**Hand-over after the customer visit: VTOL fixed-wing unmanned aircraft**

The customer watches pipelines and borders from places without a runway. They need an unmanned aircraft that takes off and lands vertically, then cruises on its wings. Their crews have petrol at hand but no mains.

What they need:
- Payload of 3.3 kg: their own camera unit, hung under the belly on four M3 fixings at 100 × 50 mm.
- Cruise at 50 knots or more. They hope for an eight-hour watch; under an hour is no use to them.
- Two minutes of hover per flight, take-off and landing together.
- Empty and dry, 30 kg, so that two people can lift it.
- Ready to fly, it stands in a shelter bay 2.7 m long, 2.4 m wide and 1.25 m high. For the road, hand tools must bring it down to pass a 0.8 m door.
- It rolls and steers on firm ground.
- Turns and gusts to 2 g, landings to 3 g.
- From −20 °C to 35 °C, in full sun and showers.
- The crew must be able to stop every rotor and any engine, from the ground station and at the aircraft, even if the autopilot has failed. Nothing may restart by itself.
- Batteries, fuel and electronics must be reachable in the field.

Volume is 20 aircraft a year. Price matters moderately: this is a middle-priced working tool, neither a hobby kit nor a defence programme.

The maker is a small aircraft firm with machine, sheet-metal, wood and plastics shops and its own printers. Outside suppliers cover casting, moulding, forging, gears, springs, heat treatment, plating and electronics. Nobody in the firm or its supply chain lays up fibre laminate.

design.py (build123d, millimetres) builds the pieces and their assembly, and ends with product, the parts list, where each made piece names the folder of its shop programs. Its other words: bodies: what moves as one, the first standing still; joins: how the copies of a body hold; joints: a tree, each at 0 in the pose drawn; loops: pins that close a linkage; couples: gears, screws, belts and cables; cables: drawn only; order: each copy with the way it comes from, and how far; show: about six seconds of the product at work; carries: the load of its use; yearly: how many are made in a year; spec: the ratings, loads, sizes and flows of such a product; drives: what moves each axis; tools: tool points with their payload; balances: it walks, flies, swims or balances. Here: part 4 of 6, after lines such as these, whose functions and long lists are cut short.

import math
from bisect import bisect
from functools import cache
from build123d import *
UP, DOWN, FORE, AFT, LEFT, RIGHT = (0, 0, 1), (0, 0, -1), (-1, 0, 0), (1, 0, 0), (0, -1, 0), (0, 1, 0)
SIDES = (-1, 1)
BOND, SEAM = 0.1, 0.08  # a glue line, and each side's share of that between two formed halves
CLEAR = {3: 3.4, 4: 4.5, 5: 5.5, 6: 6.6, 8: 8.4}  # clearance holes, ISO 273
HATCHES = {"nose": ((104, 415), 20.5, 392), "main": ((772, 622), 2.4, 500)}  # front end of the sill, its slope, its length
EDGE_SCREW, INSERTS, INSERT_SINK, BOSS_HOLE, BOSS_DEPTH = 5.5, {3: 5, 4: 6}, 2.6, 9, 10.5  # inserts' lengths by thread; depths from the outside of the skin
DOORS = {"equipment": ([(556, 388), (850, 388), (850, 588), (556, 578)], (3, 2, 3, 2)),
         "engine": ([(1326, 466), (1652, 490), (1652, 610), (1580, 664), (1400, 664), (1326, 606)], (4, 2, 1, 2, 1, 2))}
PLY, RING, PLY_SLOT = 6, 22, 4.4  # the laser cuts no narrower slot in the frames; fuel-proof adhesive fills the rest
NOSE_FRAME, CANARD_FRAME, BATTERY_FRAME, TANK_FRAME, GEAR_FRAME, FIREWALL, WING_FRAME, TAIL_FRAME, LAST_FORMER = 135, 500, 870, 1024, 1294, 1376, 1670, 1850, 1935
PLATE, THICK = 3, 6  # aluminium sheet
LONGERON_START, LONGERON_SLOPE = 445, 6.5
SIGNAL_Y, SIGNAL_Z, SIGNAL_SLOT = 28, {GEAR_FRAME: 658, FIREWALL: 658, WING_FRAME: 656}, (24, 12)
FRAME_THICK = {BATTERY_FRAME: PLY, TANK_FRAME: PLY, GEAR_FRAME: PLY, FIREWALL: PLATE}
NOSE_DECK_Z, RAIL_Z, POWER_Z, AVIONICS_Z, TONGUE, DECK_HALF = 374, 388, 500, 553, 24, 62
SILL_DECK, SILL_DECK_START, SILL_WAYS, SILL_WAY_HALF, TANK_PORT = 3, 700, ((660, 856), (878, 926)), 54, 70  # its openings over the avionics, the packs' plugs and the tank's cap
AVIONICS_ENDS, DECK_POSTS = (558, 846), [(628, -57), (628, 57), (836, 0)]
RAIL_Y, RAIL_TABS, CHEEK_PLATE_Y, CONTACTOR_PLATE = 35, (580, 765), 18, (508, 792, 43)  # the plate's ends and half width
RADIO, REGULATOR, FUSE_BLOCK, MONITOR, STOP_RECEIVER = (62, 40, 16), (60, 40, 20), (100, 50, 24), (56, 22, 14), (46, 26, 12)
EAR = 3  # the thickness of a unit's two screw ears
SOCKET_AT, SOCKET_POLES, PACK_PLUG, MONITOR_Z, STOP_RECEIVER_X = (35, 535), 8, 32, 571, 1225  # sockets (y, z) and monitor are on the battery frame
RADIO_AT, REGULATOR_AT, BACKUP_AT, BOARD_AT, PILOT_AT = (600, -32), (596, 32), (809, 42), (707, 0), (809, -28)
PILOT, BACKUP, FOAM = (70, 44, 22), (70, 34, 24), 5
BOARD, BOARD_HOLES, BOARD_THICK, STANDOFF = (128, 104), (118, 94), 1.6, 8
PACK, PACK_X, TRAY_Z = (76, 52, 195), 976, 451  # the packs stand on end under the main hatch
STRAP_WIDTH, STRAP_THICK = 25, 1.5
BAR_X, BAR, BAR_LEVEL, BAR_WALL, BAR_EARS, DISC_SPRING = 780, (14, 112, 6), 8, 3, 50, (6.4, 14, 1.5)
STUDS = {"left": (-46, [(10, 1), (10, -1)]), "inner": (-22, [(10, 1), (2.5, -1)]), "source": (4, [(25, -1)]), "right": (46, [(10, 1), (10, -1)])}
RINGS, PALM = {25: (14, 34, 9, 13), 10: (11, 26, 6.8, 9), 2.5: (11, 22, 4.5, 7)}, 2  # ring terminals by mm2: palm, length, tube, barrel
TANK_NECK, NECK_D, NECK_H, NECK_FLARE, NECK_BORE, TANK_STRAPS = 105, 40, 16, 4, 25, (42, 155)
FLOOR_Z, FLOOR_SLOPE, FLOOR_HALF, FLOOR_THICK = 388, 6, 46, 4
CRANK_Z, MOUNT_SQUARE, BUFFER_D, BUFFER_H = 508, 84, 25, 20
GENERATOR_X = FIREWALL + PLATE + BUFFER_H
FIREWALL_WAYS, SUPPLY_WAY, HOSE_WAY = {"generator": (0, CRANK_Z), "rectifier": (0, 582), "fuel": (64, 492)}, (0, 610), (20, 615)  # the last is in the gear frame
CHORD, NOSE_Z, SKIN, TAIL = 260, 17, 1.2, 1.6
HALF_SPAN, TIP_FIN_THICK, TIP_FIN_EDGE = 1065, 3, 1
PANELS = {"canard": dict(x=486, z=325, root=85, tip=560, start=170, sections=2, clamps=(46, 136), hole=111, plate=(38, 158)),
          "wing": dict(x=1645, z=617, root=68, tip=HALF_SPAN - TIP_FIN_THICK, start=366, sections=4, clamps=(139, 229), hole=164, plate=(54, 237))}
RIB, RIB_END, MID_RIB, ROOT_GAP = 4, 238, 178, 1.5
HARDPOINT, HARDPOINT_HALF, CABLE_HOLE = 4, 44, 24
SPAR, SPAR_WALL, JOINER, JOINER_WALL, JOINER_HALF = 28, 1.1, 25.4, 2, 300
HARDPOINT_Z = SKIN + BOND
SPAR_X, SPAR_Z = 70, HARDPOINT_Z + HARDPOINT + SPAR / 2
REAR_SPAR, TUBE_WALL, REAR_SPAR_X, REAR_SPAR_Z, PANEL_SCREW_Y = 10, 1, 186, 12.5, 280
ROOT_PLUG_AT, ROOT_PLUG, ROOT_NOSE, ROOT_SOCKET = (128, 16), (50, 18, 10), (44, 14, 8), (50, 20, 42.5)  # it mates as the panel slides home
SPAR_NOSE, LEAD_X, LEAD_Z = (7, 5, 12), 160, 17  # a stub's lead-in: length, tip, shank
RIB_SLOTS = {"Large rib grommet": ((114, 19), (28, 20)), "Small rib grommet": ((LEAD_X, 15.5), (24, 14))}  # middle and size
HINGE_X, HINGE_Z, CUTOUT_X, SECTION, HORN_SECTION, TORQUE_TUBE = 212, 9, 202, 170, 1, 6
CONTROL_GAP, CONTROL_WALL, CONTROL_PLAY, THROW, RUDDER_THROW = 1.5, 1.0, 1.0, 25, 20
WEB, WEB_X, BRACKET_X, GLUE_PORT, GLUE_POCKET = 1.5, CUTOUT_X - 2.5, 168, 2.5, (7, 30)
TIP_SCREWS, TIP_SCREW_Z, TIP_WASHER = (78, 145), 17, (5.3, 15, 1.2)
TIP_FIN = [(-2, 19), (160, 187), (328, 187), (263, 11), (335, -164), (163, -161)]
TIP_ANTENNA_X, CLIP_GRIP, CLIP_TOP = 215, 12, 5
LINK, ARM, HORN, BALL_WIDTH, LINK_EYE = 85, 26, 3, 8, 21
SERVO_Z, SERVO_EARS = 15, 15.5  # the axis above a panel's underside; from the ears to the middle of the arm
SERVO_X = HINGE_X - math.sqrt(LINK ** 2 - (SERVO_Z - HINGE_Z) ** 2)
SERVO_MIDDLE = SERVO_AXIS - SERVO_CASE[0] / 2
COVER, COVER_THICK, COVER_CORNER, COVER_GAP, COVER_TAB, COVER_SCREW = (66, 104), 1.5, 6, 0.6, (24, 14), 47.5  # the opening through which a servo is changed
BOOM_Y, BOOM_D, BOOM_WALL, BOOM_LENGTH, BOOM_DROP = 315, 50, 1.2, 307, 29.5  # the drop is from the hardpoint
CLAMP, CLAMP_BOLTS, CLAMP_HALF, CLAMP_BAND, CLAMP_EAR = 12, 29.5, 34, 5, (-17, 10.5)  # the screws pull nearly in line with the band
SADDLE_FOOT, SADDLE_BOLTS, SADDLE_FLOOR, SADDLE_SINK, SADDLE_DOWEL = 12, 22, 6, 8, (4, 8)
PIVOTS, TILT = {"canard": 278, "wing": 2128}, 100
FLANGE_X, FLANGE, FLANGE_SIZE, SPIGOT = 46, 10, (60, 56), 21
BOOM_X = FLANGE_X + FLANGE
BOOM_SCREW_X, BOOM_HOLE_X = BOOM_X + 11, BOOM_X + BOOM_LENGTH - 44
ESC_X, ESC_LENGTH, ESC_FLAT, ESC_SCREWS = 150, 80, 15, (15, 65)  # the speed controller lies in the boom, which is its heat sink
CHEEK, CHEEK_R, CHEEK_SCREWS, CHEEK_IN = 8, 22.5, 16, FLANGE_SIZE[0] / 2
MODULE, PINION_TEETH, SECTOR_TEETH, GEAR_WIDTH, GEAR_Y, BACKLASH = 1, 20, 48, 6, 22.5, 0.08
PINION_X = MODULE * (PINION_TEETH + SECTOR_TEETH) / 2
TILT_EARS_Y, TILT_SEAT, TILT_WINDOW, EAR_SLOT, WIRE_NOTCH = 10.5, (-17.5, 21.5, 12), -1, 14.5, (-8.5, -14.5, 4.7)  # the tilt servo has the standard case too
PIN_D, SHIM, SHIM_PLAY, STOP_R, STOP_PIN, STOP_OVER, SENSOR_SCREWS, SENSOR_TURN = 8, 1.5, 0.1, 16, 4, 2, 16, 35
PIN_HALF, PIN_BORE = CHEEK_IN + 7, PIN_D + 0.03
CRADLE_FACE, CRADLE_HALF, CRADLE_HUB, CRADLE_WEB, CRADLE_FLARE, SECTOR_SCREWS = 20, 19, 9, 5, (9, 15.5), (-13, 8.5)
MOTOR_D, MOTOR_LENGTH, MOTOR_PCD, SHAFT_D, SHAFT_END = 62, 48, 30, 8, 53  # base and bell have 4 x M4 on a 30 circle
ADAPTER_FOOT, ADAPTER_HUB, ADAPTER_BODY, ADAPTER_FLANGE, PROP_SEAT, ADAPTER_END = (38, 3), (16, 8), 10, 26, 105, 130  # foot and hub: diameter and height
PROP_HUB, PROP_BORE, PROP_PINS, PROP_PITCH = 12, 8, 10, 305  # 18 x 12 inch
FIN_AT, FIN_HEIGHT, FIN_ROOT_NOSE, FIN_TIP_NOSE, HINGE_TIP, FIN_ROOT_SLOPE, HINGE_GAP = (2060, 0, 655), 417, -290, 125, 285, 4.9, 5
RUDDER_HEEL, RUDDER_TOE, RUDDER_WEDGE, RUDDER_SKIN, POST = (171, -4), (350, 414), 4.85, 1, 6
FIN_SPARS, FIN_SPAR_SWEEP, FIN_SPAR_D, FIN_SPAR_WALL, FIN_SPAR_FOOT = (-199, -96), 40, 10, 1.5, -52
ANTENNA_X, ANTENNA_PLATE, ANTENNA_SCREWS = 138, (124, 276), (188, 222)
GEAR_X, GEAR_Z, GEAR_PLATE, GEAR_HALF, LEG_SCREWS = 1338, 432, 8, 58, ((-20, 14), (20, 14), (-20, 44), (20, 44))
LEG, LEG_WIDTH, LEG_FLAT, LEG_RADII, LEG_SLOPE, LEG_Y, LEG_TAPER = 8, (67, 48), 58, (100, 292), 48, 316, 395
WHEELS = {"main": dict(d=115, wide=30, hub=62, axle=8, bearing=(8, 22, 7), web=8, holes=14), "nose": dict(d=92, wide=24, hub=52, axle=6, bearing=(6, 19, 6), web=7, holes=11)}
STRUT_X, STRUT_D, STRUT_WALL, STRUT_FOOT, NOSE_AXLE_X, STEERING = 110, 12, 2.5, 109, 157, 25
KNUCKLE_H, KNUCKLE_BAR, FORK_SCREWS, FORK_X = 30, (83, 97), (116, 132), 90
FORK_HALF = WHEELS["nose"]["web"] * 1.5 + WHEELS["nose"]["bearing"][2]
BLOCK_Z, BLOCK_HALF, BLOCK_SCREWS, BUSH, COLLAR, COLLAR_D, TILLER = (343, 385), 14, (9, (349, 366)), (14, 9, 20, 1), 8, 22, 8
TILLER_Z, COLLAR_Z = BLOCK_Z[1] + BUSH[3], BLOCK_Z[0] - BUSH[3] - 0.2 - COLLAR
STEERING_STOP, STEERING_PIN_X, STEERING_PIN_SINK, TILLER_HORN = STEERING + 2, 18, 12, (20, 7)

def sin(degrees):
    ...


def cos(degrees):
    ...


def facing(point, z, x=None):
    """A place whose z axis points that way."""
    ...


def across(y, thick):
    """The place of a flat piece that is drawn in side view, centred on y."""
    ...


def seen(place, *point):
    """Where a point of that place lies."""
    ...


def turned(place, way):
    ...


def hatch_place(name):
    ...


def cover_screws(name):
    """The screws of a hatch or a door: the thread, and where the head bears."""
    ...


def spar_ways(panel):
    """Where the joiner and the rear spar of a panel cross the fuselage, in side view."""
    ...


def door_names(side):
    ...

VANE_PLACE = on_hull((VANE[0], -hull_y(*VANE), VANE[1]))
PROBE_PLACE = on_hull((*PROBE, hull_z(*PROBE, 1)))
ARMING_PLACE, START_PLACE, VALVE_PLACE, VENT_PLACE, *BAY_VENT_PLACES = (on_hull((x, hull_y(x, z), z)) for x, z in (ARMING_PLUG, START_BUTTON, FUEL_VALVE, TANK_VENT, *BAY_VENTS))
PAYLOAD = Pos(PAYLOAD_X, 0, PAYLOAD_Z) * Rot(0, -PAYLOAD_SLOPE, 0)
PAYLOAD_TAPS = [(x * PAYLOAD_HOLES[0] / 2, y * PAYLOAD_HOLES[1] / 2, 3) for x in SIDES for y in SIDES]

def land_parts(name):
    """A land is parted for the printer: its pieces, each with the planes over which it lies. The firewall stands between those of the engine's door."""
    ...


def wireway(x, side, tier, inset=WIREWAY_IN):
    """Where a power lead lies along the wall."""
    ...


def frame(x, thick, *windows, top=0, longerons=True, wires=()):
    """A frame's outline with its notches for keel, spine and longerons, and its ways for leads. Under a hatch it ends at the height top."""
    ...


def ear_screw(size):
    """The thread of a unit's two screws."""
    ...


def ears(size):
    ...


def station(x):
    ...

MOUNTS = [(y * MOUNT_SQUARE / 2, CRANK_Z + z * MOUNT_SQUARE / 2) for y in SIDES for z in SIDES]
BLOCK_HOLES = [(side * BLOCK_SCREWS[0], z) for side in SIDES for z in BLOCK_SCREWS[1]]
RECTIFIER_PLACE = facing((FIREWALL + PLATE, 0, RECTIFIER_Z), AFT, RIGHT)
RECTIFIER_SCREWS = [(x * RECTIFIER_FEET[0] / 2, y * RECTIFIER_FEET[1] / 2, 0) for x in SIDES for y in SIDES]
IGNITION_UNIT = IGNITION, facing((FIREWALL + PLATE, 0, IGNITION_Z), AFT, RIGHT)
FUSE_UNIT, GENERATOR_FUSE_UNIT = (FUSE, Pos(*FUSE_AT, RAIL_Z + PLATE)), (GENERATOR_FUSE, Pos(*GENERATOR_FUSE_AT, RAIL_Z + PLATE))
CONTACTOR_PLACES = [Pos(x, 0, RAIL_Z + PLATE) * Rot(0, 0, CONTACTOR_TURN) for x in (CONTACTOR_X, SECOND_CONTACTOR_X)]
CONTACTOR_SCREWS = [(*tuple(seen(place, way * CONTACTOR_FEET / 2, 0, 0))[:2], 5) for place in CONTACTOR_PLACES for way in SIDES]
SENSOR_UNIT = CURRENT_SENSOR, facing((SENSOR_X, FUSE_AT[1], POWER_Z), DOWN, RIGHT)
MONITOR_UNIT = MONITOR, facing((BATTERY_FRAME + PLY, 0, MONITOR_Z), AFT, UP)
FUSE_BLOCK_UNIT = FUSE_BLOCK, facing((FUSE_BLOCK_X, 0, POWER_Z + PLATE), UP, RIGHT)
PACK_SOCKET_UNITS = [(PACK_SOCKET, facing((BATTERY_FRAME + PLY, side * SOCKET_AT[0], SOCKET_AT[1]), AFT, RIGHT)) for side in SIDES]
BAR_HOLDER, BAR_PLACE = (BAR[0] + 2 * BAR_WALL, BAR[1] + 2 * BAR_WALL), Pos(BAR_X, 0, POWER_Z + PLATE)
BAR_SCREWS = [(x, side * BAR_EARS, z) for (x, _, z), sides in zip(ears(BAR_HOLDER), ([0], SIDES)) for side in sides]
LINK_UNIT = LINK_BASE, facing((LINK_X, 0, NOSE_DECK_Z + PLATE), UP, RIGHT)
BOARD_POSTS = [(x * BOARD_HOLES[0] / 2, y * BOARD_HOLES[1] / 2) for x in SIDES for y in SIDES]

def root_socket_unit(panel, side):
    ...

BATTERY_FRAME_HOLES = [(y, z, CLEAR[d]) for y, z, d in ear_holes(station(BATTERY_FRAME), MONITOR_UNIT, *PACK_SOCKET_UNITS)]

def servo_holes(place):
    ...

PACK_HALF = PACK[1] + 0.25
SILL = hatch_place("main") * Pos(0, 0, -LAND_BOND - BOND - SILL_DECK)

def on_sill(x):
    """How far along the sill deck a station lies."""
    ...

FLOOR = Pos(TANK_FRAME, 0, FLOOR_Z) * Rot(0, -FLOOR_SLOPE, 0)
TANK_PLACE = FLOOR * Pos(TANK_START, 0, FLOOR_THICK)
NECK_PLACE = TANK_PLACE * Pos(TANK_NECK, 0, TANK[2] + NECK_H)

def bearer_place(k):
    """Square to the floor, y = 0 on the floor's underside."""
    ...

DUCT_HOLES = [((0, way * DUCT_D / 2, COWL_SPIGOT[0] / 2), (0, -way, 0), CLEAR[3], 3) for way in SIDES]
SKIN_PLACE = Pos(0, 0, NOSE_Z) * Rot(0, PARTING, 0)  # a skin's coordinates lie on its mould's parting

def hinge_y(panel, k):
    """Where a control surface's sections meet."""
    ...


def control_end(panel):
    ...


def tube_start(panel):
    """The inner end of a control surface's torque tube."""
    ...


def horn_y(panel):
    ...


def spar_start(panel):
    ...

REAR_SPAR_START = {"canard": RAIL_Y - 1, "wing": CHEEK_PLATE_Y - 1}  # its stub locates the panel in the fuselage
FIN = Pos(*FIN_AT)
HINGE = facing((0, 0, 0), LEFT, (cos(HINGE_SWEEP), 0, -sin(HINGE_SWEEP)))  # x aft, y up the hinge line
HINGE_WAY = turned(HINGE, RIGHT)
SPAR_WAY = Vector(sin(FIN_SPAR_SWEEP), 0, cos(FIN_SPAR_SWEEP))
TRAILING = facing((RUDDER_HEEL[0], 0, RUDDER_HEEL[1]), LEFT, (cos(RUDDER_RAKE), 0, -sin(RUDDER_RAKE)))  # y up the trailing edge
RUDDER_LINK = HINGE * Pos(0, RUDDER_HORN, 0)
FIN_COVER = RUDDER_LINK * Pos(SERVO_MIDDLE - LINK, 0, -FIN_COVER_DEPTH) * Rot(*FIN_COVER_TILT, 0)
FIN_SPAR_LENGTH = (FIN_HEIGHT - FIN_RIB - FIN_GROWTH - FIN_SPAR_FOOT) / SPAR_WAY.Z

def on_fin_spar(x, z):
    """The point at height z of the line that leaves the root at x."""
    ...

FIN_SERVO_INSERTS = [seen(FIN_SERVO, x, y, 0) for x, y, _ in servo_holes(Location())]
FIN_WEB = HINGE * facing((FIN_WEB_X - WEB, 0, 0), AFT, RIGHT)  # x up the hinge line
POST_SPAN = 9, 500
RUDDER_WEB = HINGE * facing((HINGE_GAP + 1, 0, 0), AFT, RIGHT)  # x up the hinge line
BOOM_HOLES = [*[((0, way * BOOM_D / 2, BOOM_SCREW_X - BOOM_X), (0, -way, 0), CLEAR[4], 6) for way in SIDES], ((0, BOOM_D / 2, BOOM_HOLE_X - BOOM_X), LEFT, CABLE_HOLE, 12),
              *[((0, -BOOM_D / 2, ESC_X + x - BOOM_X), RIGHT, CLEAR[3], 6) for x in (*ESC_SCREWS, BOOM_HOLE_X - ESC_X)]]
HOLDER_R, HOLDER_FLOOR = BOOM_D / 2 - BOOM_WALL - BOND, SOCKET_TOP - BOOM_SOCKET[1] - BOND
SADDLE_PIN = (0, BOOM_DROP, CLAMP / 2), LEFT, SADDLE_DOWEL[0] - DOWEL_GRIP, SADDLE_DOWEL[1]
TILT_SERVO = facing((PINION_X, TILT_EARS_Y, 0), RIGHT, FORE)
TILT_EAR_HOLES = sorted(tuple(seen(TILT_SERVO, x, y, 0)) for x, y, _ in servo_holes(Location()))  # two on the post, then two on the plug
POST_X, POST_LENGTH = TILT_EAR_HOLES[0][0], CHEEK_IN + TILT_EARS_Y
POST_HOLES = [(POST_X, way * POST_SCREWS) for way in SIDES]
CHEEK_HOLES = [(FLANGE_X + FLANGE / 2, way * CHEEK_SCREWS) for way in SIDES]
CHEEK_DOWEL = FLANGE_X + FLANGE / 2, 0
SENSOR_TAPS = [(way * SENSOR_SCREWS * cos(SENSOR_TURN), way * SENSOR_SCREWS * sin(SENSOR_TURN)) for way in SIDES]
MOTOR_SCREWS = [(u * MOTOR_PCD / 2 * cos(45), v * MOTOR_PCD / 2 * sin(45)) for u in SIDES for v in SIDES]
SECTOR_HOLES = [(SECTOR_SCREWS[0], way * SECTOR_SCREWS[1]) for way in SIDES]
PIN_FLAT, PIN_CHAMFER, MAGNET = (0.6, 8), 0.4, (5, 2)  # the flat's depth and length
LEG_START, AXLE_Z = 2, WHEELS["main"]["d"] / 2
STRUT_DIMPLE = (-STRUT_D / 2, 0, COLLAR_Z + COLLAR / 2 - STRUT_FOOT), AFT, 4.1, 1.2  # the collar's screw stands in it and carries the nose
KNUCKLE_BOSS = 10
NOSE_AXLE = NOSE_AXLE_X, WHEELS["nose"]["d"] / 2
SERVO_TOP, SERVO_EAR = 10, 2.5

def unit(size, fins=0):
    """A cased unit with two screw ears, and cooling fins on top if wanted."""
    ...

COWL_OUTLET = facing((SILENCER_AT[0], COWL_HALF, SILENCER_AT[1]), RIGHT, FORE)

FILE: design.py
def make_root_plug():
    """z points at the fuselage from the root rib's inner face."""
    with BuildPart() as plug:
        for (length, wide), amount, z in ((ROOT_PLUG[:2], -ROOT_PLUG[2], 0), ((ROOT_PLUG[0] + 4, ROOT_PLUG[1] + 4), 2, 0), (ROOT_NOSE[:2], ROOT_NOSE[2], 2)):
            with BuildSketch(Plane.XY.offset(z)):
                RectangleRounded(length, wide, 3)
            extrude(amount=amount)
        chamfer(plug.faces().sort_by(Axis.Z)[-1].edges(), 1.5)
    return plug.part


def make_root_socket():
    """Its contacts float by a millimetre, so that the spars alone place the panel."""
    with BuildPart() as socket:
        add(unit(ROOT_SOCKET))
        with BuildSketch(Plane.XY.offset(ROOT_SOCKET[2])):
            RectangleRounded(ROOT_NOSE[0] + 2, ROOT_NOSE[1] + 2, 4)
        extrude(amount=-ROOT_NOSE[2], mode=Mode.SUBTRACT)
    return socket.part


# ---------------------------------------------------------------- where each copy stands, and how it gets there

# Every screw in metal goes in with medium threadlocker. Those of hatches and doors have a locking patch, and a flange that spreads their load.

places, bodies, joins, joints, loops, couples, drives = {}, {"airframe": []}, [], [], [], [], []


class Bench:
    """Something that is put together in steps. Places and ways are given in its own frame."""

    def __init__(self, frame=Location(), body="airframe"):
        self.frame, self.body, self.steps = frame, body, []

    def copy(self, piece, place, body=None):
        places.setdefault(piece, []).append(self.frame * place)
        name = f"{piece}-{len(places[piece])}"
        bodies.setdefault(body or self.body, []).append(name)
        return name

    def step(self, names, way, travel):
        self.steps.append({"put": names, "from": list(turned(self.frame, way)), "travel": travel})
        return names

    def put(self, piece, place=Location(), way=UP, travel=60, body=None, **held):
        name = self.copy(piece, place, body)
        self.step([name], way, travel)
        return join(name, **held)

    def put_all(self, parts, way, travel=60):
        """The parts (piece, place, body) of one bought unit."""
        return self.step([self.copy(*part) for part in parts], way, travel)

    def drive(self, piece, points, way, body=None, travel=30):
        """Screws or nuts that bear at these points and come from that way."""
        return self.step([self.copy(piece, facing(point, way), body) for point in points], way, travel)

    def fasten(self, piece, size, place, way=None, travel=60):
        """A cased unit and the screws in its two ears."""
        name = self.put(piece, place, way or turned(place, UP), travel)
        self.drive({3: "Button screw M3x6", 5: "Button screw M5x8"}[ear_screw(size)], [seen(place, *ear) for ear in ears(size)], turned(place, UP))
        return name

    def tie(self, piece, place, *others):
        name = self.copy(piece, place)
        self.steps.append({"put": [name], "in_place": "tied"})
        return join(name, tie=others)

    def mount(self, name, bench, way, travel, *then):
        """What was built aside; then: the further moves of its way out."""
        self.steps.append({"group": name, "steps": bench.steps})
        if then:
            self.steps.append({"put": ["@" + name], "path": [list(turned(self.frame, move)) for move in (Vector(way) * travel, *then)]})
        else:
            self.step(["@" + name], way, travel)

    def hinge(self, name, on, point, axis, span=None):
        """A joint that moves the body of its name."""
        joints.append({"name": name, "type": "hinge", "on": on, "moves": name, "at": list(seen(self.frame, *point)), "axis": list(turned(self.frame, axis)), **({"range": span} if span else {})})


def join(name, **held):
    joins.extend([name, other, how] for how, others in held.items() for other in others)
    return name


def servo_place(rise):
    """In a linkage's frame: origin on the hinge at the horn, x from the servo toward the hinge, y along the hinge; the arm hangs toward -z."""
    return facing((-math.sqrt(LINK ** 2 - rise ** 2), -SERVO_EARS, rise), RIGHT, AFT)


def fit_servo(bench, name, link, rise, throw):
    place = link * servo_place(rise)
    parts = bench.put_all([("Servo case", place), ("Servo arm", place, name + " arm")], turned(place, UP), 40)
    bench.drive("Button screw M3x6", [seen(place, x, y, SERVO_EAR) for x, y, _ in servo_holes(Location())], turned(place, UP))
    bench.hinge(name + " arm", "airframe", place.position, turned(place, UP))
    bench.hinge(name, "airframe", link.position, turned(link, RIGHT), [-throw, throw])
    drives.append({"joint": name, "by": parts, "rated": 1.1, "peak": 3.2, "speed": 400})


def fit_pushrod(bench, name, link, rise, *then):
    y, servo = (HORN + BALL_WIDTH) / 2, servo_place(rise).position
    arm, horn = Vector(servo.X, y, rise - ARM), Vector(0, y, -ARM)
    way, rod = (horn - arm).normalized(), Bench(bench.frame * link, name + " rod")
    rod.put("Pushrod", facing(arm + way * (LINK - 60) / 2, -way))
    for point, toward, body in ((arm, way, name + " arm"), (horn, -way, name)):
        rod.put("Nut M3", facing(point + toward * LINK_EYE, toward, RIGHT), -toward, 15)
        rod.put_all([("Ball link", facing(point, RIGHT, toward)), ("Link ball", facing(point, RIGHT, toward), body)], -toward, 15)
    bench.mount(name + " pushrod", rod, turned(link, RIGHT), 2 if then else 6, *then)
    for point, body in ((arm, name + " arm"), (horn, name)):
        bench.drive("Cap screw M3x12", [seen(link, point.X, y + BALL_WIDTH / 2, point.Z)], turned(link, RIGHT), body, 14)
    rod.hinge(name + " rod", name + " arm", arm, RIGHT)
    loops.append({"between": [name + " rod", name], "at": list(seen(rod.frame, *horn)), "axis": list(turned(rod.frame, RIGHT))})


def fit_tabs(bench, cover, skin):
    """cover: the middle of a servo's opening on the skin's inside, z pointing in."""
    for way in SIDES:
        bench.put("Cover tab", cover * Pos(0, way * COVER_SCREW, 0) * Rot(0, 0, 90 - 90 * way), turned(cover, UP), glue=[skin])


def fit_cover(bench, piece, cover):
    bench.put(piece, cover * Pos(0, 0, -COVER_THICK), turned(cover, DOWN), 30)
    bench.drive("Button screw M3x5", [seen(cover, 0, way * COVER_SCREW, -COVER_THICK) for way in SIDES], turned(cover, DOWN))

def on_stud(name, rings):
    """The top of so many ring terminals on a stud of the minus bar."""
    return seen(BAR_PLACE, 0, STUDS[name][0], BAR_LEVEL + BAR[2] + PALM * rings)


def ring_place(name, tier):
    return Pos(on_stud(name, tier)) * Rot(0, 0, 90 - 90 * STUDS[name][1][tier][1])


def fit_grommets(bench, frame_, x, kind, way, wires):
    """A frame's ways for leads; those in the tank's bulkheads are then filled with fuel-proof sealant."""
    for side in SIDES * (x in SIGNAL_Z):
        bench.put(f"{kind} signal grommet", station(x) * Pos(side * SIGNAL_Y, SIGNAL_Z[x]), way, 15, snap=[frame_])
    for side in wires:
        bench.put(f"{kind} power grommet", station(x) * Pos(*wireway(x + FRAME_THICK[x] / 2, side, 1.5)[1:]) * Rot(0, 0, 90), way, 15, snap=[frame_])


def fit_land(bench, name, way, **held):
    """The land of a hatch or a door, with its inserts. All inserts are knurled and set hot"""
    title, parts = f"{name.capitalize()} {'hatch' if name in HATCHES else 'door'}", []
    for part, planes in land_parts(name).items():
        parts.append(bench.put(f"{title} {part} land", way=way, **held))
        for d, place in cover_screws(name):
            if all(plane.to_local_coords(place.position).Z > 0 for plane in planes):
                bench.put(f"Insert M{d}", place * Pos(0, 0, -INSERT_SINK), turned(place, UP), 20, press=parts[-1:])
    join(parts[-1], glue=parts[-2:-1])
    return parts


def fit_lid(name, piece, place, way):
    """A hatch or a door, on its seal."""
    if name != "engine":
        build.put(f"{piece} seal", way=way, travel=80, glue=lands[name])
    build.put(piece, place, way, 80)
    for d, at in cover_screws(name):
        build.drive(f"Flanged screw M{d}x8", [at.position], turned(at, UP), travel=15)


def bearing(kind, place, inner, outer):
    return [(f"Bearing {kind} inner", place, inner), (f"Bearing {kind} outer", place, outer)]


def fit_wheel(bench, name, kind, place, carrier, way, outer_sleeves=()):
    """A wheel with its two bearings and the sleeve between them; z is its axis."""
    w, wheel, size = WHEELS[kind], Bench(bench.frame * place, name), {"main": 608, "nose": 626}[kind]
    hub = wheel.put(f"{kind.capitalize()} hub")
    wheel.put(f"{kind.capitalize()} tyre", glue=[hub])
    for side in SIDES:
        join(wheel.put_all(bearing(size, facing((0, 0, side * w["web"] / 2), (0, 0, side)), carrier, name), (0, 0, side), 20)[1], press=[hub])
        if side < 0:
            wheel.put(f"{kind.capitalize()} sleeve", Pos(0, 0, -w["web"] / 2), UP, 25, carrier)
    for side in outer_sleeves:
        wheel.put(f"{kind.capitalize()} sleeve", facing((0, 0, side * (w["web"] / 2 + w["bearing"][2])), (0, 0, side)), (0, 0, side), 25, carrier)
    bench.mount(name, wheel, way, 130)
    wheel.hinge(name, carrier, (0, 0, 0), UP)


build = Bench()

# The engine bay, on the firewall
firewall = build.put("Firewall", station(FIREWALL))
for at in FIREWALL_WAYS.values():
    build.put("Grommet", station(FIREWALL) * Pos(*at), AFT, 10, snap=[firewall])
fit_grommets(build, firewall, FIREWALL, "Firewall", AFT, SIDES[:1])
build.put("Firewall power grommet", station(FIREWALL) * Pos(*SUPPLY_WAY), AFT, 15, snap=[firewall])
build.fasten("Ignition", *IGNITION_UNIT)
build.put("Rectifier", RECTIFIER_PLACE, AFT)
build.drive("Button screw M4x8", [seen(RECTIFIER_PLACE, x, y, -PLATE) for x, y, _ in RECTIFIER_SCREWS], FORE)
ENGINE, engine_set = Pos(GENERATOR_X, 0, CRANK_Z), Bench()
engine_set.put_all([(piece, ENGINE) for piece in ("Generator", "Engine", "Carburettor", "Silencer", "Engine cowl")], AFT)
for y, z in MOUNTS:
    engine_set.put_all([(piece, facing((GENERATOR_X, y, z), FORE)) for piece in ("Buffer stud", "Buffer rubber", "Buffer nut")], FORE)
build.mount("generator set", engine_set, AFT, 60)
build.drive("Button screw M6x8", [(FIREWALL, y, z) for y, z in MOUNTS], FORE)  # the engine's door reaches these too
build.put("Cooling duct", ENGINE * COWL_OUTLET, RIGHT, 80)
for at, way, _, _ in DUCT_HOLES:
    build.drive("Button screw M3x5", [seen(ENGINE * COWL_OUTLET, *at)], -turned(COWL_OUTLET, way))
gear_plate = build.put("Gear plate", Pos(0, 0, GEAR_Z), FORE, 90, glue=[firewall])
gear_frame = build.put("Gear frame", station(GEAR_FRAME), FORE, glue=[gear_plate])
fit_grommets(build, gear_frame, GEAR_FRAME, "Bulkhead", FORE, SIDES)
build.put("Hose grommet", station(GEAR_FRAME) * Pos(*HOSE_WAY), FORE, 15, snap=[gear_frame])

# The tank bay
tank = Bench()
tank_floor = tank.put("Tank floor", FLOOR, glue=[gear_frame])
fuel_tank = tank.put("Fuel tank", TANK_PLACE, turned(FLOOR, UP))
join(tank.put_all([("Tank cap", NECK_PLACE), ("Tank bung", NECK_PLACE)], turned(FLOOR, UP))[1], press=[fuel_tank])  # it goes in slack and is swelled by its screw
for x in TANK_STRAPS:  # these and the batteries' strap close by hook and loop
    tank.tie("Tank strap", TANK_PLACE * station(x), fuel_tank, tank_floor)
build.mount("tank", tank, turned(FLOOR, FORE), 60)
tank_frame = build.put("Tank frame", station(TANK_FRAME), FORE, glue=[tank_floor])
fit_grommets(build, tank_frame, TANK_FRAME, "Bulkhead", FORE, SIDES)
belly = Bench()
payload_plate = belly.put("Payload plate", PAYLOAD)
bearers = [belly.put(piece, bearer_place(k), turned(PAYLOAD, way), 20, glue=[payload_plate, tank_floor]) for k, piece, way in ((0, "Middle bearer", FORE), (1, "Rear bearer", AFT))]
build.mount("payload plate", belly, turned(FLOOR, DOWN), 60)

# The batteries' well
tray = build.put("Battery tray", Pos(0, 0, TRAY_Z), FORE, glue=[tank_frame])
build.put("Pack stop", Pos(PACK_X, 0, TRAY_Z + FLOOR_THICK), glue=[tray])
sockets = Bench()
battery_frame = sockets.put("Battery frame", station(BATTERY_FRAME), glue=[tray])
fit_grommets(sockets, battery_frame, BATTERY_FRAME, "Bulkhead", FORE, SIDES)
sockets.put("Battery monitor", MONITOR_UNIT[1], AFT)
for _, place in PACK_SOCKET_UNITS:
    sockets.put_all([("Pack socket", place), ("Pack plug", place)], AFT)
sockets.drive("Cap screw M3x16", [(BATTERY_FRAME + PLY + EAR, y, z) for y, z, _ in BATTERY_FRAME_HOLES], AFT)
sockets.drive("Wide washer M3", [(BATTERY_FRAME, y, z) for y, z, _ in BATTERY_FRAME_HOLES], FORE)
sockets.drive("Nut M3", [(BATTERY_FRAME - 0.8, y, z) for y, z, _ in BATTERY_FRAME_HOLES], FORE)
build.mount("battery frame", sockets, FORE, 30)

# Contactor plate, power deck and avionics deck
rails = [build.put("Equipment rail", across(side * (RAIL_Y + PLATE / 2), PLATE), FORE, glue=[battery_frame]) for side in SIDES]
build.put("Contactor plate", Pos(0, 0, RAIL_Z), glue=rails)
build.fasten("Main fuse", *FUSE_UNIT)
build.fasten("Generator fuse", *GENERATOR_FUSE_UNIT)
for place in CONTACTOR_PLACES:
    build.put("Contactor", place)
build.drive("Button screw M5x8", [(x, y, RAIL_Z + PLATE + EAR) for x, y, _ in CONTACTOR_SCREWS], UP)
power = Bench()
power_deck = power.put("Power deck", Pos(0, 0, POWER_Z), glue=[battery_frame])
power.fasten("Fuse block", *FUSE_BLOCK_UNIT)
power.fasten("Current sensor", *SENSOR_UNIT)
bar, bar_holder = Bench(), power.put("Bar holder", BAR_PLACE)
power.drive("Button screw M3x6", [seen(BAR_PLACE, *at) for at in BAR_SCREWS], UP)
bar.put("Bus bar", BAR_PLACE * Pos(0, 0, BAR_LEVEL), glue=[bar_holder])
bar.drive("Button screw M6x20", [on_stud(name, 0) - (0, 0, BAR[2]) for name in STUDS], DOWN)
power.mount("minus bar", bar, UP, 30)
for tier in range(2):
    power.step([power.copy(f"Ring terminal {stack[tier][0]}", ring_place(name, tier)) for name, (_, stack) in STUDS.items() if stack[tier:]], UP, 40)
power.step([power.copy("Spring washer M6", Pos(on_stud(name, len(stack)))) for name, (_, stack) in STUDS.items()], UP, 40)
power.drive("Lock nut M6", [on_stud(name, len(stack)) + (0, 0, DISC_SPRING[2]) for name, (_, stack) in STUDS.items()], UP)
power.drive("Deck post", [(*at, POWER_Z + PLATE) for at in DECK_POSTS], UP)
build.mount("power", power, FORE, 30)
avionics = Bench(Pos(0, 0, AVIONICS_Z + PLATE))
avionics_deck = avionics.put("Avionics deck", Pos(0, 0, -PLATE))
avionics.fasten("Data link", RADIO, Pos(*RADIO_AT))
avionics.fasten("Regulator", REGULATOR, Pos(*REGULATOR_AT))
avionics.drive("Standoff", [(BOARD_AT[0] + x, y, 0) for x, y in BOARD_POSTS], UP)
avionics.put("Servo board", Pos(*BOARD_AT, STANDOFF))
avionics.drive("Button screw M3x6", [(BOARD_AT[0] + x, y, STANDOFF + BOARD_THICK) for x, y in BOARD_POSTS], UP)
avionics.put("Backup battery", Pos(*BACKUP_AT), glue=[avionics_deck])  # it sits on self-adhesive hook and loop, and pulls off
avionics.put("Autopilot", Pos(*PILOT_AT, FOAM), glue=[avionics.put("Damping pad", Pos(*PILOT_AT), glue=[avionics_deck])])
build.mount("avionics", avionics, UP, 30)
build.drive("Button screw M3x6", [(*at, AVIONICS_Z + PLATE) for at in DECK_POSTS], UP)
canard_frame = build.put("Canard frame", station(CANARD_FRAME), FORE, glue=[*rails, power_deck])

# The nose, with the steered leg
STRUT = Pos(STRUT_X, 0, 0)
STEERING_LINK = facing((STRUT_X, 0, TILLER_Z + TILLER - HORN / 2), RIGHT, FORE)
nose = Bench()
nose_frame = nose.put("Nose frame", station(NOSE_FRAME))
block = nose.put("Steering block", STRUT * Pos(0, 0, BLOCK_Z[0]), FORE)
nose.drive("Button screw M4x16", [(NOSE_FRAME + THICK, y, z) for y, z in BLOCK_HOLES], AFT)
for z, way in zip(BLOCK_Z, (DOWN, UP)):
    nose.put("Flanged bush", facing((STRUT_X, 0, z), way), way, 20, press=[block])
nose.put("Hard dowel 4x20", Pos(STRUT_X + STEERING_PIN_X, 0, BLOCK_Z[1] - STEERING_PIN_SINK), UP, 20, press=[block])
nose_deck = build.put("Nose deck", Pos(0, 0, NOSE_DECK_Z), FORE, glue=[canard_frame])
build.fasten("Link antenna", *LINK_UNIT)
fit_servo(build, "nose steering", STEERING_LINK, 0, STEERING)
build.mount("nose frame", nose, FORE, 30)
join(nose_frame, glue=[nose_deck])
leg = Bench(body="nose steering")
strut = leg.put("Nose strut", STRUT * Pos(0, 0, STRUT_FOOT))
knuckle = leg.put("Knuckle", STRUT * Pos(0, 0, STRUT_FOOT), DOWN)
leg.put("Hard dowel 4x20", facing((STRUT_X, -KNUCKLE_BOSS, STRUT_FOOT + KNUCKLE_H / 2), RIGHT), LEFT, 30, press=[strut, knuckle])
leg.put("Shaft collar", STRUT * Pos(0, 0, COLLAR_Z), UP, 80)
leg.drive("Set screw M4x6", [(STRUT_X - STRUT_D / 2 + STRUT_DIMPLE[3] - 6, 0, COLLAR_Z + COLLAR / 2)], FORE)
for side in SIDES:
    leg.put("Fork plate", across(side * (FORK_HALF + PLATE / 2), PLATE), (0, side, 0))
    leg.drive("Button screw M4x10", [(FORK_X, side * (FORK_HALF + PLATE), z) for z in FORK_SCREWS], (0, side, 0))
NOSE_WHEEL = facing((NOSE_AXLE[0], 0, NOSE_AXLE[1]), RIGHT)
fit_wheel(leg, "nose wheel", "nose", NOSE_WHEEL, "nose steering", DOWN, SIDES)
leg.drive("Cap screw M6x50", [seen(NOSE_WHEEL, 0, 0, FORK_HALF + PLATE)], RIGHT, travel=60)
leg.drive("Lock nut M6", [seen(NOSE_WHEEL, 0, 0, -FORK_HALF - PLATE)], LEFT)
build.mount("nose leg", leg, DOWN, 80)
tiller = build.put("Tiller", STRUT * Pos(0, 0, TILLER_Z), UP, 20, "nose steering")
build.put("Dowel 3x24", facing((STRUT_X - 12, 0, TILLER_Z + TILLER / 2), AFT), FORE, 30, "nose steering", press=[strut, tiller])
fit_pushrod(build, "nose steering", STEERING_LINK, 0, (0, 10, 0), (-LINK - 60, 0, 0))

# The wing box and the tail: it is set between the teeth of the rear keel, and the rear spine closes over it
rear_keel, box = build.put("Rear keel", across(0, PLY), DOWN, glue=[firewall]), Bench()
wing_frame = box.put("Wing frame", station(WING_FRAME), glue=[rear_keel])
wing_plates = [box.put("Wing plate", across(side * (CHEEK_PLATE_Y + PLATE / 2), PLATE), AFT, glue=[wing_frame]) for side in SIDES]
tail_frame = box.put("Tail frame", FIN, AFT, 100, glue=[*wing_plates, rear_keel])
build.mount("wing box", box, UP, 60)
for panel in PANELS:
    for side in SIDES:
        build.fasten("Root socket", *root_socket_unit(panel, side))

# Stringers, joiners, sill deck, lands and shells
stringers = [build.put("Front keel", across(0, PLY), DOWN, glue=[nose_frame, canard_frame, battery_frame, tank_frame, *bearers, gear_frame]), rear_keel]
longerons = {side: build.put("Longeron", Pos(CANARD_FRAME, 0, LONGERON_START) * Rot(0, -LONGERON_SLOPE, 0) * Rot(90 - 90 * side, 0, 0) * Pos(0, 0, -PLY / 2), (0, side, 0),
                             glue=[canard_frame, battery_frame, tank_frame, gear_frame, firewall]) for side in SIDES}
for panel, plates in (("canard", rails), ("wing", wing_plates)):
    x, z = spar_ways(panel)[0]
    build.put("Joiner", facing((x, -JOINER_HALF, z), RIGHT, DOWN), LEFT, 400, glue=plates)
sill = Bench(SILL)
sill_deck = sill.put("Sill deck", glue=[battery_frame, tank_frame, gear_frame])
sill.put("Pack stop", Pos(on_sill(PACK_X), 0, -PLY), DOWN, glue=[sill_deck])
sill.put("Port plug", Pos(on_sill(NECK_PLACE.position.X), 0, 0), UP, 15, snap=[sill_deck])
sill.put("Stop receiver", Pos(on_sill(STOP_RECEIVER_X), 0, SILL_DECK), glue=[sill_deck])  # on self-adhesive hook and loop
build.mount("sill deck", sill, UP, 80)
stringers += [build.put("Front spine", across(0, PLY), UP, glue=[canard_frame]), build.put("Rear spine", across(0, PLY), UP, glue=[gear_frame, firewall, wing_frame, tail_frame])]
lands = {"nose": fit_land(build, "nose", UP), "main": fit_land(build, "main", UP, glue=[sill_deck])}
skeleton = [nose_frame, canard_frame, battery_frame, tank_frame, gear_frame, firewall, wing_frame, tail_frame, nose_deck, sill_deck, *bearers, *stringers, *lands["nose"], *lands["main"]]
shells = {}
for side, hand, wing_plate in zip(SIDES, ("left", "right"), wing_plates):
    half = Bench()
    shells[side] = half.put(f"{hand.capitalize()} shell", glue=[*skeleton, longerons[side], wing_plate])
    for name in door_names(side):
        lands[name] = fit_land(half, name, LEFT, glue=[shells[side]])
    if side > 0:
        for piece, place in (("Vent nipple", VENT_PLACE), ("Fuel valve", VALVE_PLACE)):
            half.put(piece, place, turned(place, DOWN), 20, glue=[shells[side]])
        join(shells[side], glue=[shells[-side]])
    build.mount(hand + " shell", half, (0, side, 0), 320)
build.put("Air vane", VANE_PLACE * Pos(0, 0, BOND), turned(VANE_PLACE, UP), 20, glue=[shells[-1]])
build.put("Air probe", PROBE_PLACE * Pos(0, 0, BOND), turned(PROBE_PLACE, UP), 20, glue=[shells[-1]])
build.put("Arming plug", ARMING_PLACE * Pos(0, 0, BOND), turned(ARMING_PLACE, UP), 40, glue=[shells[1]])
build.put("Start button", START_PLACE * Pos(0, 0, BOND), turned(START_PLACE, UP), 40, glue=[shells[1]])
build.drive("Payload post", [seen(PAYLOAD, x, y, 0) for x, y, _ in PAYLOAD_TAPS], turned(PAYLOAD, DOWN), travel=40)

# Main legs
for side, hand in zip(SIDES, ("left", "right")):
    legs = Bench(Pos(GEAR_X, 0, 0) * Rot(0, 0, 90 - 90 * side))
    w = WHEELS["main"]
    reach = w["web"] / 2 + w["bearing"][2]
    legs.put("Main leg", way=DOWN)
    legs.drive("Cap screw M6x16", [(x, y, GEAR_Z - LEG) for x, y in LEG_SCREWS], DOWN)
    legs.put("Main sleeve", facing((0, LEG_Y, AXLE_Z), RIGHT), RIGHT)
    fit_wheel(legs, hand + " wheel", "main", facing((0, LEG_Y + w["web"] + reach, AXLE_Z), RIGHT), "airframe", RIGHT)
    legs.drive("Cap screw M8x50", [(0, LEG_Y + w["web"] + 2 * reach, AXLE_Z)], RIGHT, travel=60)
    legs.drive("Lock nut M8", [(0, LEG_Y - LEG, AXLE_Z)], LEFT)
    build.steps += legs.steps

STATIONS = {(panel, side): f"{end} {hand}" for panel, end in (("canard", "front"), ("wing", "rear")) for side, hand in zip(SIDES, ("left", "right"))}
MOTOR = facing((-CRADLE_FACE, 0, 0), FORE, UP)


def panel_place(panel):
    return Pos(PANELS[panel]["x"], 0, PANELS[panel]["z"])


def unit_place(panel, side):
    """The rear units are the front ones turned over."""
    return Pos(PIVOTS[panel], side * BOOM_Y, PANELS[panel]["z"] + HARDPOINT_Z - BOOM_DROP) * Rot(0, 180 * (panel == "wing"), 0)


def build_panel(panel, side):
    """Only hardpoint and boom ribs are bonded to the spars. The other ribs are bonded to the skins and slide on the spars as the skins grow in the sun."""
    p, bench, hand, title = PANELS[panel], Bench(panel_place(panel)), STATIONS[panel, side].split()[1], panel.capitalize()
    control = {"canard": "elevator", "wing": "elevon"}[panel]
    name, out, inward, end = f"{hand} {control}", (0, side, 0), (0, -side, 0), control_end(panel)
    link, rise = Pos(HINGE_X, side * horn_y(panel), HINGE_Z), SERVO_Z - HINGE_Z
    spar = bench.put(f"{title} spar", facing((SPAR_X, side * spar_start(panel), SPAR_Z), out, DOWN))
    plate = bench.put(f"{title} hardpoint", Pos(0, side * BOOM_Y, HARDPOINT_Z), DOWN, glue=[spar])
    bench.put("Boom connector", Pos(p["hole"], side * BOOM_Y, HARDPOINT_Z), UP, 30, glue=[plate])

    def slide(piece, y, thick, **held):
        root = y < BOOM_Y
        return bench.put(piece, across(side * y, thick), inward if root else out, 10 + (y - spar_start(panel) if root else end + RIB - y), **held)
    boom_ribs = []
    for way in SIDES:
        y = BOOM_Y + way * (HARDPOINT_HALF + PLATE / 2)
        boom_ribs.append(slide({"canard": "Canard boom rib", "wing": "Boom rib"}[panel], y, PLATE, glue=[spar, plate]))
        for piece, (middle, _) in RIB_SLOTS.items():
            bench.put(piece, across(side * y, PLATE) * Pos(*middle), (0, way * side, 0), 10, snap=boom_ribs[-1:])
    ribs = [*boom_ribs, slide("Rib", MID_RIB, RIB)] if panel == "wing" else [*boom_ribs]
    for k in range(p["sections"] + 1):
        y = hinge_y(panel, k)
        ribs.append(bench.put("Hinge bracket", across(side * y, RIB), AFT) if abs(y - BOOM_Y) < HARDPOINT_HALF else slide("Hinge rib", y, RIB))
        if k == HORN_SECTION:
            servo = Bench(bench.frame)
            place = across(side * horn_y(panel) - SERVO_EARS - PLATE / 2, PLATE)
            ribs.append(servo.put("Servo rib", place))
            servo.put("Grommet", place * Pos(LEAD_X, LEAD_Z), out, 10, snap=ribs[-1:])
            fit_servo(servo, name, link, rise, THROW)
            bench.mount(name + " servo", servo, out, end - horn_y(panel) + 60)
    ribs.append(slide("Root rib", p["root"], RIB))
    bench.put("Root plug", facing((ROOT_PLUG_AT[0], side * spar_start(panel), ROOT_PLUG_AT[1]), inward, AFT), inward, 20, glue=ribs[-1:])
    stub = facing((REAR_SPAR_X, side * REAR_SPAR_START[panel], REAR_SPAR_Z), out)
    bench.put("Spar nose", stub, inward, 20, glue=[bench.put(f"{title} rear spar", stub, out, end, glue=boom_ribs)])
    sections = [bench.put("Control section", Pos(HINGE_X, side * hinge_y(panel, k + 0.5), HINGE_Z), AFT, body=name) for k in range(p["sections"])]
    bench.put("Horn", link * across(0, HORN), DOWN, body=name, glue=[sections[HORN_SECTION]])
    bench.put(f"{control.capitalize()} tube", facing((HINGE_X, side * tube_start(panel), HINGE_Z), out), out, end - p["start"] + 20, name, glue=sections)
    bottom = bench.put(f"{hand.capitalize()} {panel} bottom", SKIN_PLACE, DOWN, glue=[*ribs, plate])
    cover, (tip, thick) = Pos(SERVO_X + SERVO_MIDDLE, side * horn_y(panel), SKIN + BOND), {"canard": ("Canard tip", RIB), "wing": ("Wing tip rib", THICK)}[panel]
    fit_tabs(bench, cover, bottom)
    ribs += [bench.put("Hinge web", Pos(0, side * hinge_y(panel, k + 0.5), 0) * station(WEB_X), glue=[bottom]) for k in range(p["sections"])]
    ribs.append(bench.put(tip, across(side * (p["tip"] - thick / 2), thick), out, glue=[bottom]))
    bench.put(f"{hand.capitalize()} {panel} top", SKIN_PLACE, UP, glue=[*ribs, bottom])
    fit_cover(bench, "Servo cover", cover)
    fit_pushrod(bench, name, link, rise)
    if panel == "wing":
        middle = side * (HALF_SPAN - TIP_FIN_THICK / 2)
        tip_fin = bench.put("Tip fin", across(middle, TIP_FIN_THICK), out)
        bench.put_all([("Wide washer M5", facing((x, side * HALF_SPAN, TIP_SCREW_Z), out)) for x in TIP_SCREWS], out, 10)
        bench.drive("Button screw M5x12", [(x, side * (HALF_SPAN + TIP_WASHER[2]), TIP_SCREW_Z) for x in TIP_SCREWS], out)
        clip = bench.put("Antenna clip", Pos(TIP_ANTENNA_X, middle, TIP_FIN[1][1]), glue=[tip_fin])
        bench.put("Tip antenna", Pos(TIP_ANTENNA_X, middle, TIP_FIN[1][1] + CLIP_TOP), glue=[clip])
    build.mount(f"{hand} {panel}", bench, out, JOINER_HALF)
    build.drive("Button screw M5x30", [seen(bench.frame, SPAR_X, side * PANEL_SCREW_Y, HARDPOINT_Z)], DOWN, travel=40)

def build_boom(panel, side):
    name, bench = STATIONS[panel, side], Bench(unit_place(panel, side))
    tilt, rotor, pinion_body = name + " tilt", name + " rotor", name + " pinion"
    along_y = lambda x, y, way=RIGHT: facing((x, y, 0), way, AFT)
    plug = bench.put("Boom plug", station(FLANGE_X))
    for way in SIDES:
        bench.put("Dowel 4x14", facing((CHEEK_DOWEL[0], way * (CHEEK_IN - 7), 0), (0, way, 0)), (0, way, 0), 20, press=[plug])
    phase = Rot(0, 0, 180 / PINION_TEETH)
    servo = bench.put_all([("Tilt servo case", TILT_SERVO), ("Tilt servo output", along_y(PINION_X, TILT_EARS_Y) * phase, pinion_body)], FORE)
    ear_screws = [(x, y + SERVO_EAR, z) for x, y, z in TILT_EAR_HOLES]
    bench.drive("Button screw M3x8", ear_screws[2:], RIGHT)
    pinion = bench.put("Pinion", along_y(PINION_X, GEAR_Y) * phase, RIGHT, 20, pinion_body)
    bench.put("Wide washer M3", along_y(PINION_X, GEAR_Y + GEAR_WIDTH), RIGHT, 10, pinion_body)
    bench.drive("Button screw M3x6", [(PINION_X, GEAR_Y + GEAR_WIDTH + 0.8, 0)], RIGHT, pinion_body)

    head = Bench(bench.frame, tilt)
    cradle = head.put("Cradle", along_y(0, GEAR_Y, LEFT))
    motor = head.put_all([("Motor base", MOTOR), ("Motor windings", MOTOR), ("Motor bell", MOTOR, rotor)], FORE)
    head.drive("Button screw M4x10", [(CRADLE_WEB - CRADLE_FACE, y, z) for y, z in MOTOR_SCREWS], AFT)
    pin = head.put("Pivot pin", along_y(0, 0), RIGHT, 80)
    head.drive("Set screw M4x5", [(PIN_D - PIN_FLAT[0] - PIN_D / 2 + 5, 0, 0)], AFT)
    head.put("Sensor magnet", along_y(0, PIN_HALF - MAGNET[1]), RIGHT, 10, glue=[pin])
    head.put("Hard dowel 4x20", along_y(-STOP_R, GEAR_Y - 7), RIGHT, 20, press=[cradle])
    sector = head.put("Sector gear", along_y(0, GEAR_Y), RIGHT, 20)
    head.drive("Sunk screw M3x12", [(x, GEAR_Y + GEAR_WIDTH, z) for x, z in SECTOR_HOLES], RIGHT)
    races = {}
    for way in SIDES:
        head.put("Shim", along_y(0, way * (CHEEK_IN - SHIM), (0, way, 0)), (0, way, 0), 20)
        inner, races[way] = head.put_all(bearing(608, along_y(0, way * CHEEK_IN, (0, way, 0)), tilt, "airframe"), (0, way, 0), 20)
        join(inner, press=[pin])
    for way, piece in zip(SIDES, ("Plain cheek", "Stop cheek")):
        bench.put(piece, along_y(0, way * (CHEEK_IN + CHEEK), (0, -way, 0)), (0, way, 0), 20, press=[races[way]])
        bench.drive("Button screw M4x16", [(x, way * (CHEEK_IN + CHEEK), z) for x, z in CHEEK_HOLES], (0, way, 0))
        if way < 0:
            bench.put("Servo post", along_y(POST_X, -CHEEK_IN), FORE, 30)
            bench.drive("Button screw M4x16", [(x, -CHEEK_IN - CHEEK, z) for x, z in POST_HOLES], LEFT)
            bench.drive("Button screw M3x8", ear_screws[:2], RIGHT)
            bench.mount(name + " head", head, RIGHT, 80)
    bench.put("Angle sensor", facing((0, CHEEK_IN + CHEEK, 0), RIGHT, (cos(SENSOR_TURN), 0, sin(SENSOR_TURN))), RIGHT)
    bench.drive("Button screw M3x6", [(x, CHEEK_IN + CHEEK + 2, z) for x, z in SENSOR_TAPS], RIGHT)
    boom_place = station(BOOM_X) * Rot(0, 0, 180 * (panel == "wing"))
    # Controller and socket are plugged to the tilt unit on the bench. The boom slides on over both, and comes off again to unplug them
    bench.put("Speed controller", boom_place * Pos(0, -BOND, ESC_X - BOOM_X), AFT)
    socket = Bench(bench.frame * boom_place * Pos(0, -BOND, BOOM_HOLE_X - BOOM_X))
    holder = socket.put("Socket holder")
    socket.put("Insert M3", facing((0, BOND - HOLDER_R, 0), LEFT), LEFT, 15, press=[holder])
    socket.put("Boom socket", way=RIGHT, travel=30, glue=[holder])
    bench.mount(name + " socket", socket, AFT, 30)
    boom = bench.put("Boom", boom_place, AFT, BOOM_LENGTH)
    for way in SIDES:
        bench.drive("Button screw M4x10", [(BOOM_SCREW_X, 0, way * BOOM_D / 2)], (0, 0, way))
    bench.drive("Button screw M3x6", [seen(boom_place, *at) for at, _, d, _ in BOOM_HOLES if d == CLEAR[3]], turned(boom_place, LEFT))
    bench.put("Boom cap", station(BOOM_X + BOOM_LENGTH), AFT, press=[boom])
    adapter = bench.put("Propeller adapter", MOTOR, FORE, body=rotor)
    bench.drive("Button screw M4x8", [seen(MOTOR, x, y, MOTOR_LENGTH + ADAPTER_FOOT[1]) for x, y in MOTOR_SCREWS], FORE, rotor, 15)
    for way in SIDES:
        bench.put("Dowel 3x10", MOTOR * Pos(0, way * PROP_PINS, PROP_SEAT - 5), FORE, 20, rotor, press=[adapter])
    bench.put("Right-hand propeller" if (side < 0) == (panel == "canard") else "Left-hand propeller", MOTOR * Pos(0, 0, PROP_SEAT), FORE, body=rotor)
    bench.put("Washer M8", MOTOR * Pos(0, 0, PROP_SEAT + PROP_HUB), FORE, body=rotor)
    bench.drive("Lock nut M8", [seen(MOTOR, 0, 0, PROP_SEAT + PROP_HUB + 1.6)], FORE, rotor)

    rings = [panel_place(panel) * Pos(0, side * BOOM_Y, HARDPOINT_Z - BOOM_DROP) * station(x - CLAMP / 2) for x in PANELS[panel]["clamps"]]
    for place in rings:
        saddle = build.put("Boom saddle", place, DOWN, clamp=[boom])
        if place is rings[panel == "wing"]:
            build.put("Dowel 4x8", place * facing(*SADDLE_PIN[:2]), DOWN, 20, press=[saddle])
        build.drive("Cap screw M4x10", [seen(place, way * SADDLE_BOLTS, BOOM_DROP - SADDLE_FLOOR, CLAMP / 2) for way in SIDES], DOWN)
    build.mount(name + " boom", bench, DOWN, 60)
    for place in rings:
        build.put("Boom clamp", place, DOWN, clamp=[boom])
        build.drive("Cap screw M4x40", [seen(place, way * CLAMP_BOLTS, CLAMP_EAR[0], CLAMP / 2) for way in SIDES], DOWN, travel=60)

    ratio = SECTOR_TEETH / PINION_TEETH
    bench.hinge(tilt, "airframe", (0, 0, 0), RIGHT, [0, TILT])
    bench.hinge(pinion_body, "airframe", (PINION_X, 0, 0), RIGHT)
    bench.hinge(rotor, tilt, (0, 0, 0), FORE)
    couples.append({"follows": pinion_body, "drive": tilt, "ratio": -ratio, "between": [pinion, sector]})
    drives.append({"joint": tilt, "by": servo, "rated": 5.7, "peak": 11.4, "speed": 100})  # 2.5 and 5 N m at the servo, 2.4 to 1, 95%
    drives.append({"joint": rotor, "by": [motor[0], motor[2]], "rated": 3.3, "peak": 4.4, "speed": 60000})  # 160 N at 10,000 rpm; a rotor hovers on 105 N and 2.9 N m


for panel, side in STATIONS:
    build_panel(panel, side)
    build_boom(panel, side)

# Fin and rudder
fin = Bench(FIN)
fin_ribs = [fin.put("Fin root rib")]
for x in FIN_SPARS:
    fin.put("Fin spar", Pos(on_fin_spar(x, FIN_SPAR_FOOT)) * Rot(0, FIN_SPAR_SWEEP, 0), -SPAR_WAY, FIN_SPAR_LENGTH, glue=[*fin_ribs, tail_frame])
fin_ribs += [fin.put(piece, way=SPAR_WAY, travel=520) for piece in ("Fin lower rib", "Fin servo rib")]
for point in FIN_SERVO_INSERTS:
    fin.put("Insert M3", facing(point, HINGE_WAY), HINGE_WAY, 15, press=fin_ribs[-1:])
fit_servo(fin, "rudder", RUDDER_LINK, 0, RUDDER_THROW)
fin_ribs += [fin.put(piece, way=SPAR_WAY, travel=100) for piece in ("Fin upper rib", "Fin tip rib")]
for x in ANTENNA_SCREWS:
    fin.put("Insert M4", Pos(x, 0, FIN_HEIGHT), UP, 15, press=fin_ribs[-1:])
fin_ribs += [fin.put(f"Fin {where} web", FIN_WEB, RIGHT, glue=fin_ribs[k:k + 2]) for k, where in ((1, "lower"), (2, "upper"))]
fin_half = Bench(FIN)
fit_tabs(fin_half, FIN_COVER, fin_half.put("Right fin skin", glue=[*fin_ribs, fin.put("Left fin skin", way=LEFT, glue=fin_ribs)]))
fin.mount("right fin skin", fin_half, RIGHT, 60)
fit_cover(fin, "Fin cover", FIN_COVER)
rudder = Bench(FIN, "rudder")
rudder_skin = rudder.put("Rudder skin", TRAILING * Rot(0, RUDDER_WEDGE, 0))
rudder_ribs = [rudder.put(f"Rudder {where} rib", way=RIGHT, glue=[rudder_skin]) for where in ("root", "horn", "tip")]
rudder_webs = [rudder.put(f"Rudder {where} web", RUDDER_WEB, RIGHT, glue=[rudder_skin]) for where in ("lower", "upper")]
rudder.put("Rudder skin", TRAILING * Rot(0, -RUDDER_WEDGE, 0) * Pos(0, 0, -RUDDER_SKIN), RIGHT, glue=[*rudder_ribs, *rudder_webs, rudder_skin])
rudder.put("Horn", RUDDER_LINK * across(0, HORN), turned(HINGE, FORE), glue=rudder_ribs[1:2])
fin.mount("rudder", rudder, turned(HINGE, AFT), 40)
fin.put("Rudder post", facing(HINGE_WAY * POST_SPAN[0], HINGE_WAY), HINGE_WAY, POST_SPAN[1] + 10, "rudder", glue=rudder_ribs[1:2])
fit_pushrod(fin, "rudder", RUDDER_LINK, 0)
fin.put("Antenna plate", Pos(0, 0, FIN_HEIGHT))
fin.drive("Cap screw M4x12", [(x, 0, FIN_HEIGHT + THICK) for x in ANTENNA_SCREWS], UP)
fin.put("Fin antenna", Pos(ANTENNA_X, 0, FIN_HEIGHT + THICK))
build.mount("fin", fin, SPAR_WAY, 120)

# The packs go in last, through the main hatch
packs = [build.put("Battery", Pos(PACK_X, side * (PACK_HALF - PACK[1] / 2), TRAY_Z + FLOOR_THICK), UP, 240) for side in SIDES]
build.tie("Battery strap", Pos(0, 0, TRAY_Z) * station(PACK_X - STRAP_WIDTH / 2), tray, *packs)
for name in HATCHES:
    fit_lid(name, f"{name.capitalize()} hatch", hatch_place(name), turned(hatch_place(name), UP))
for name in DOORS:
    fit_lid(name, f"{name.capitalize()} door", Location(), RIGHT)
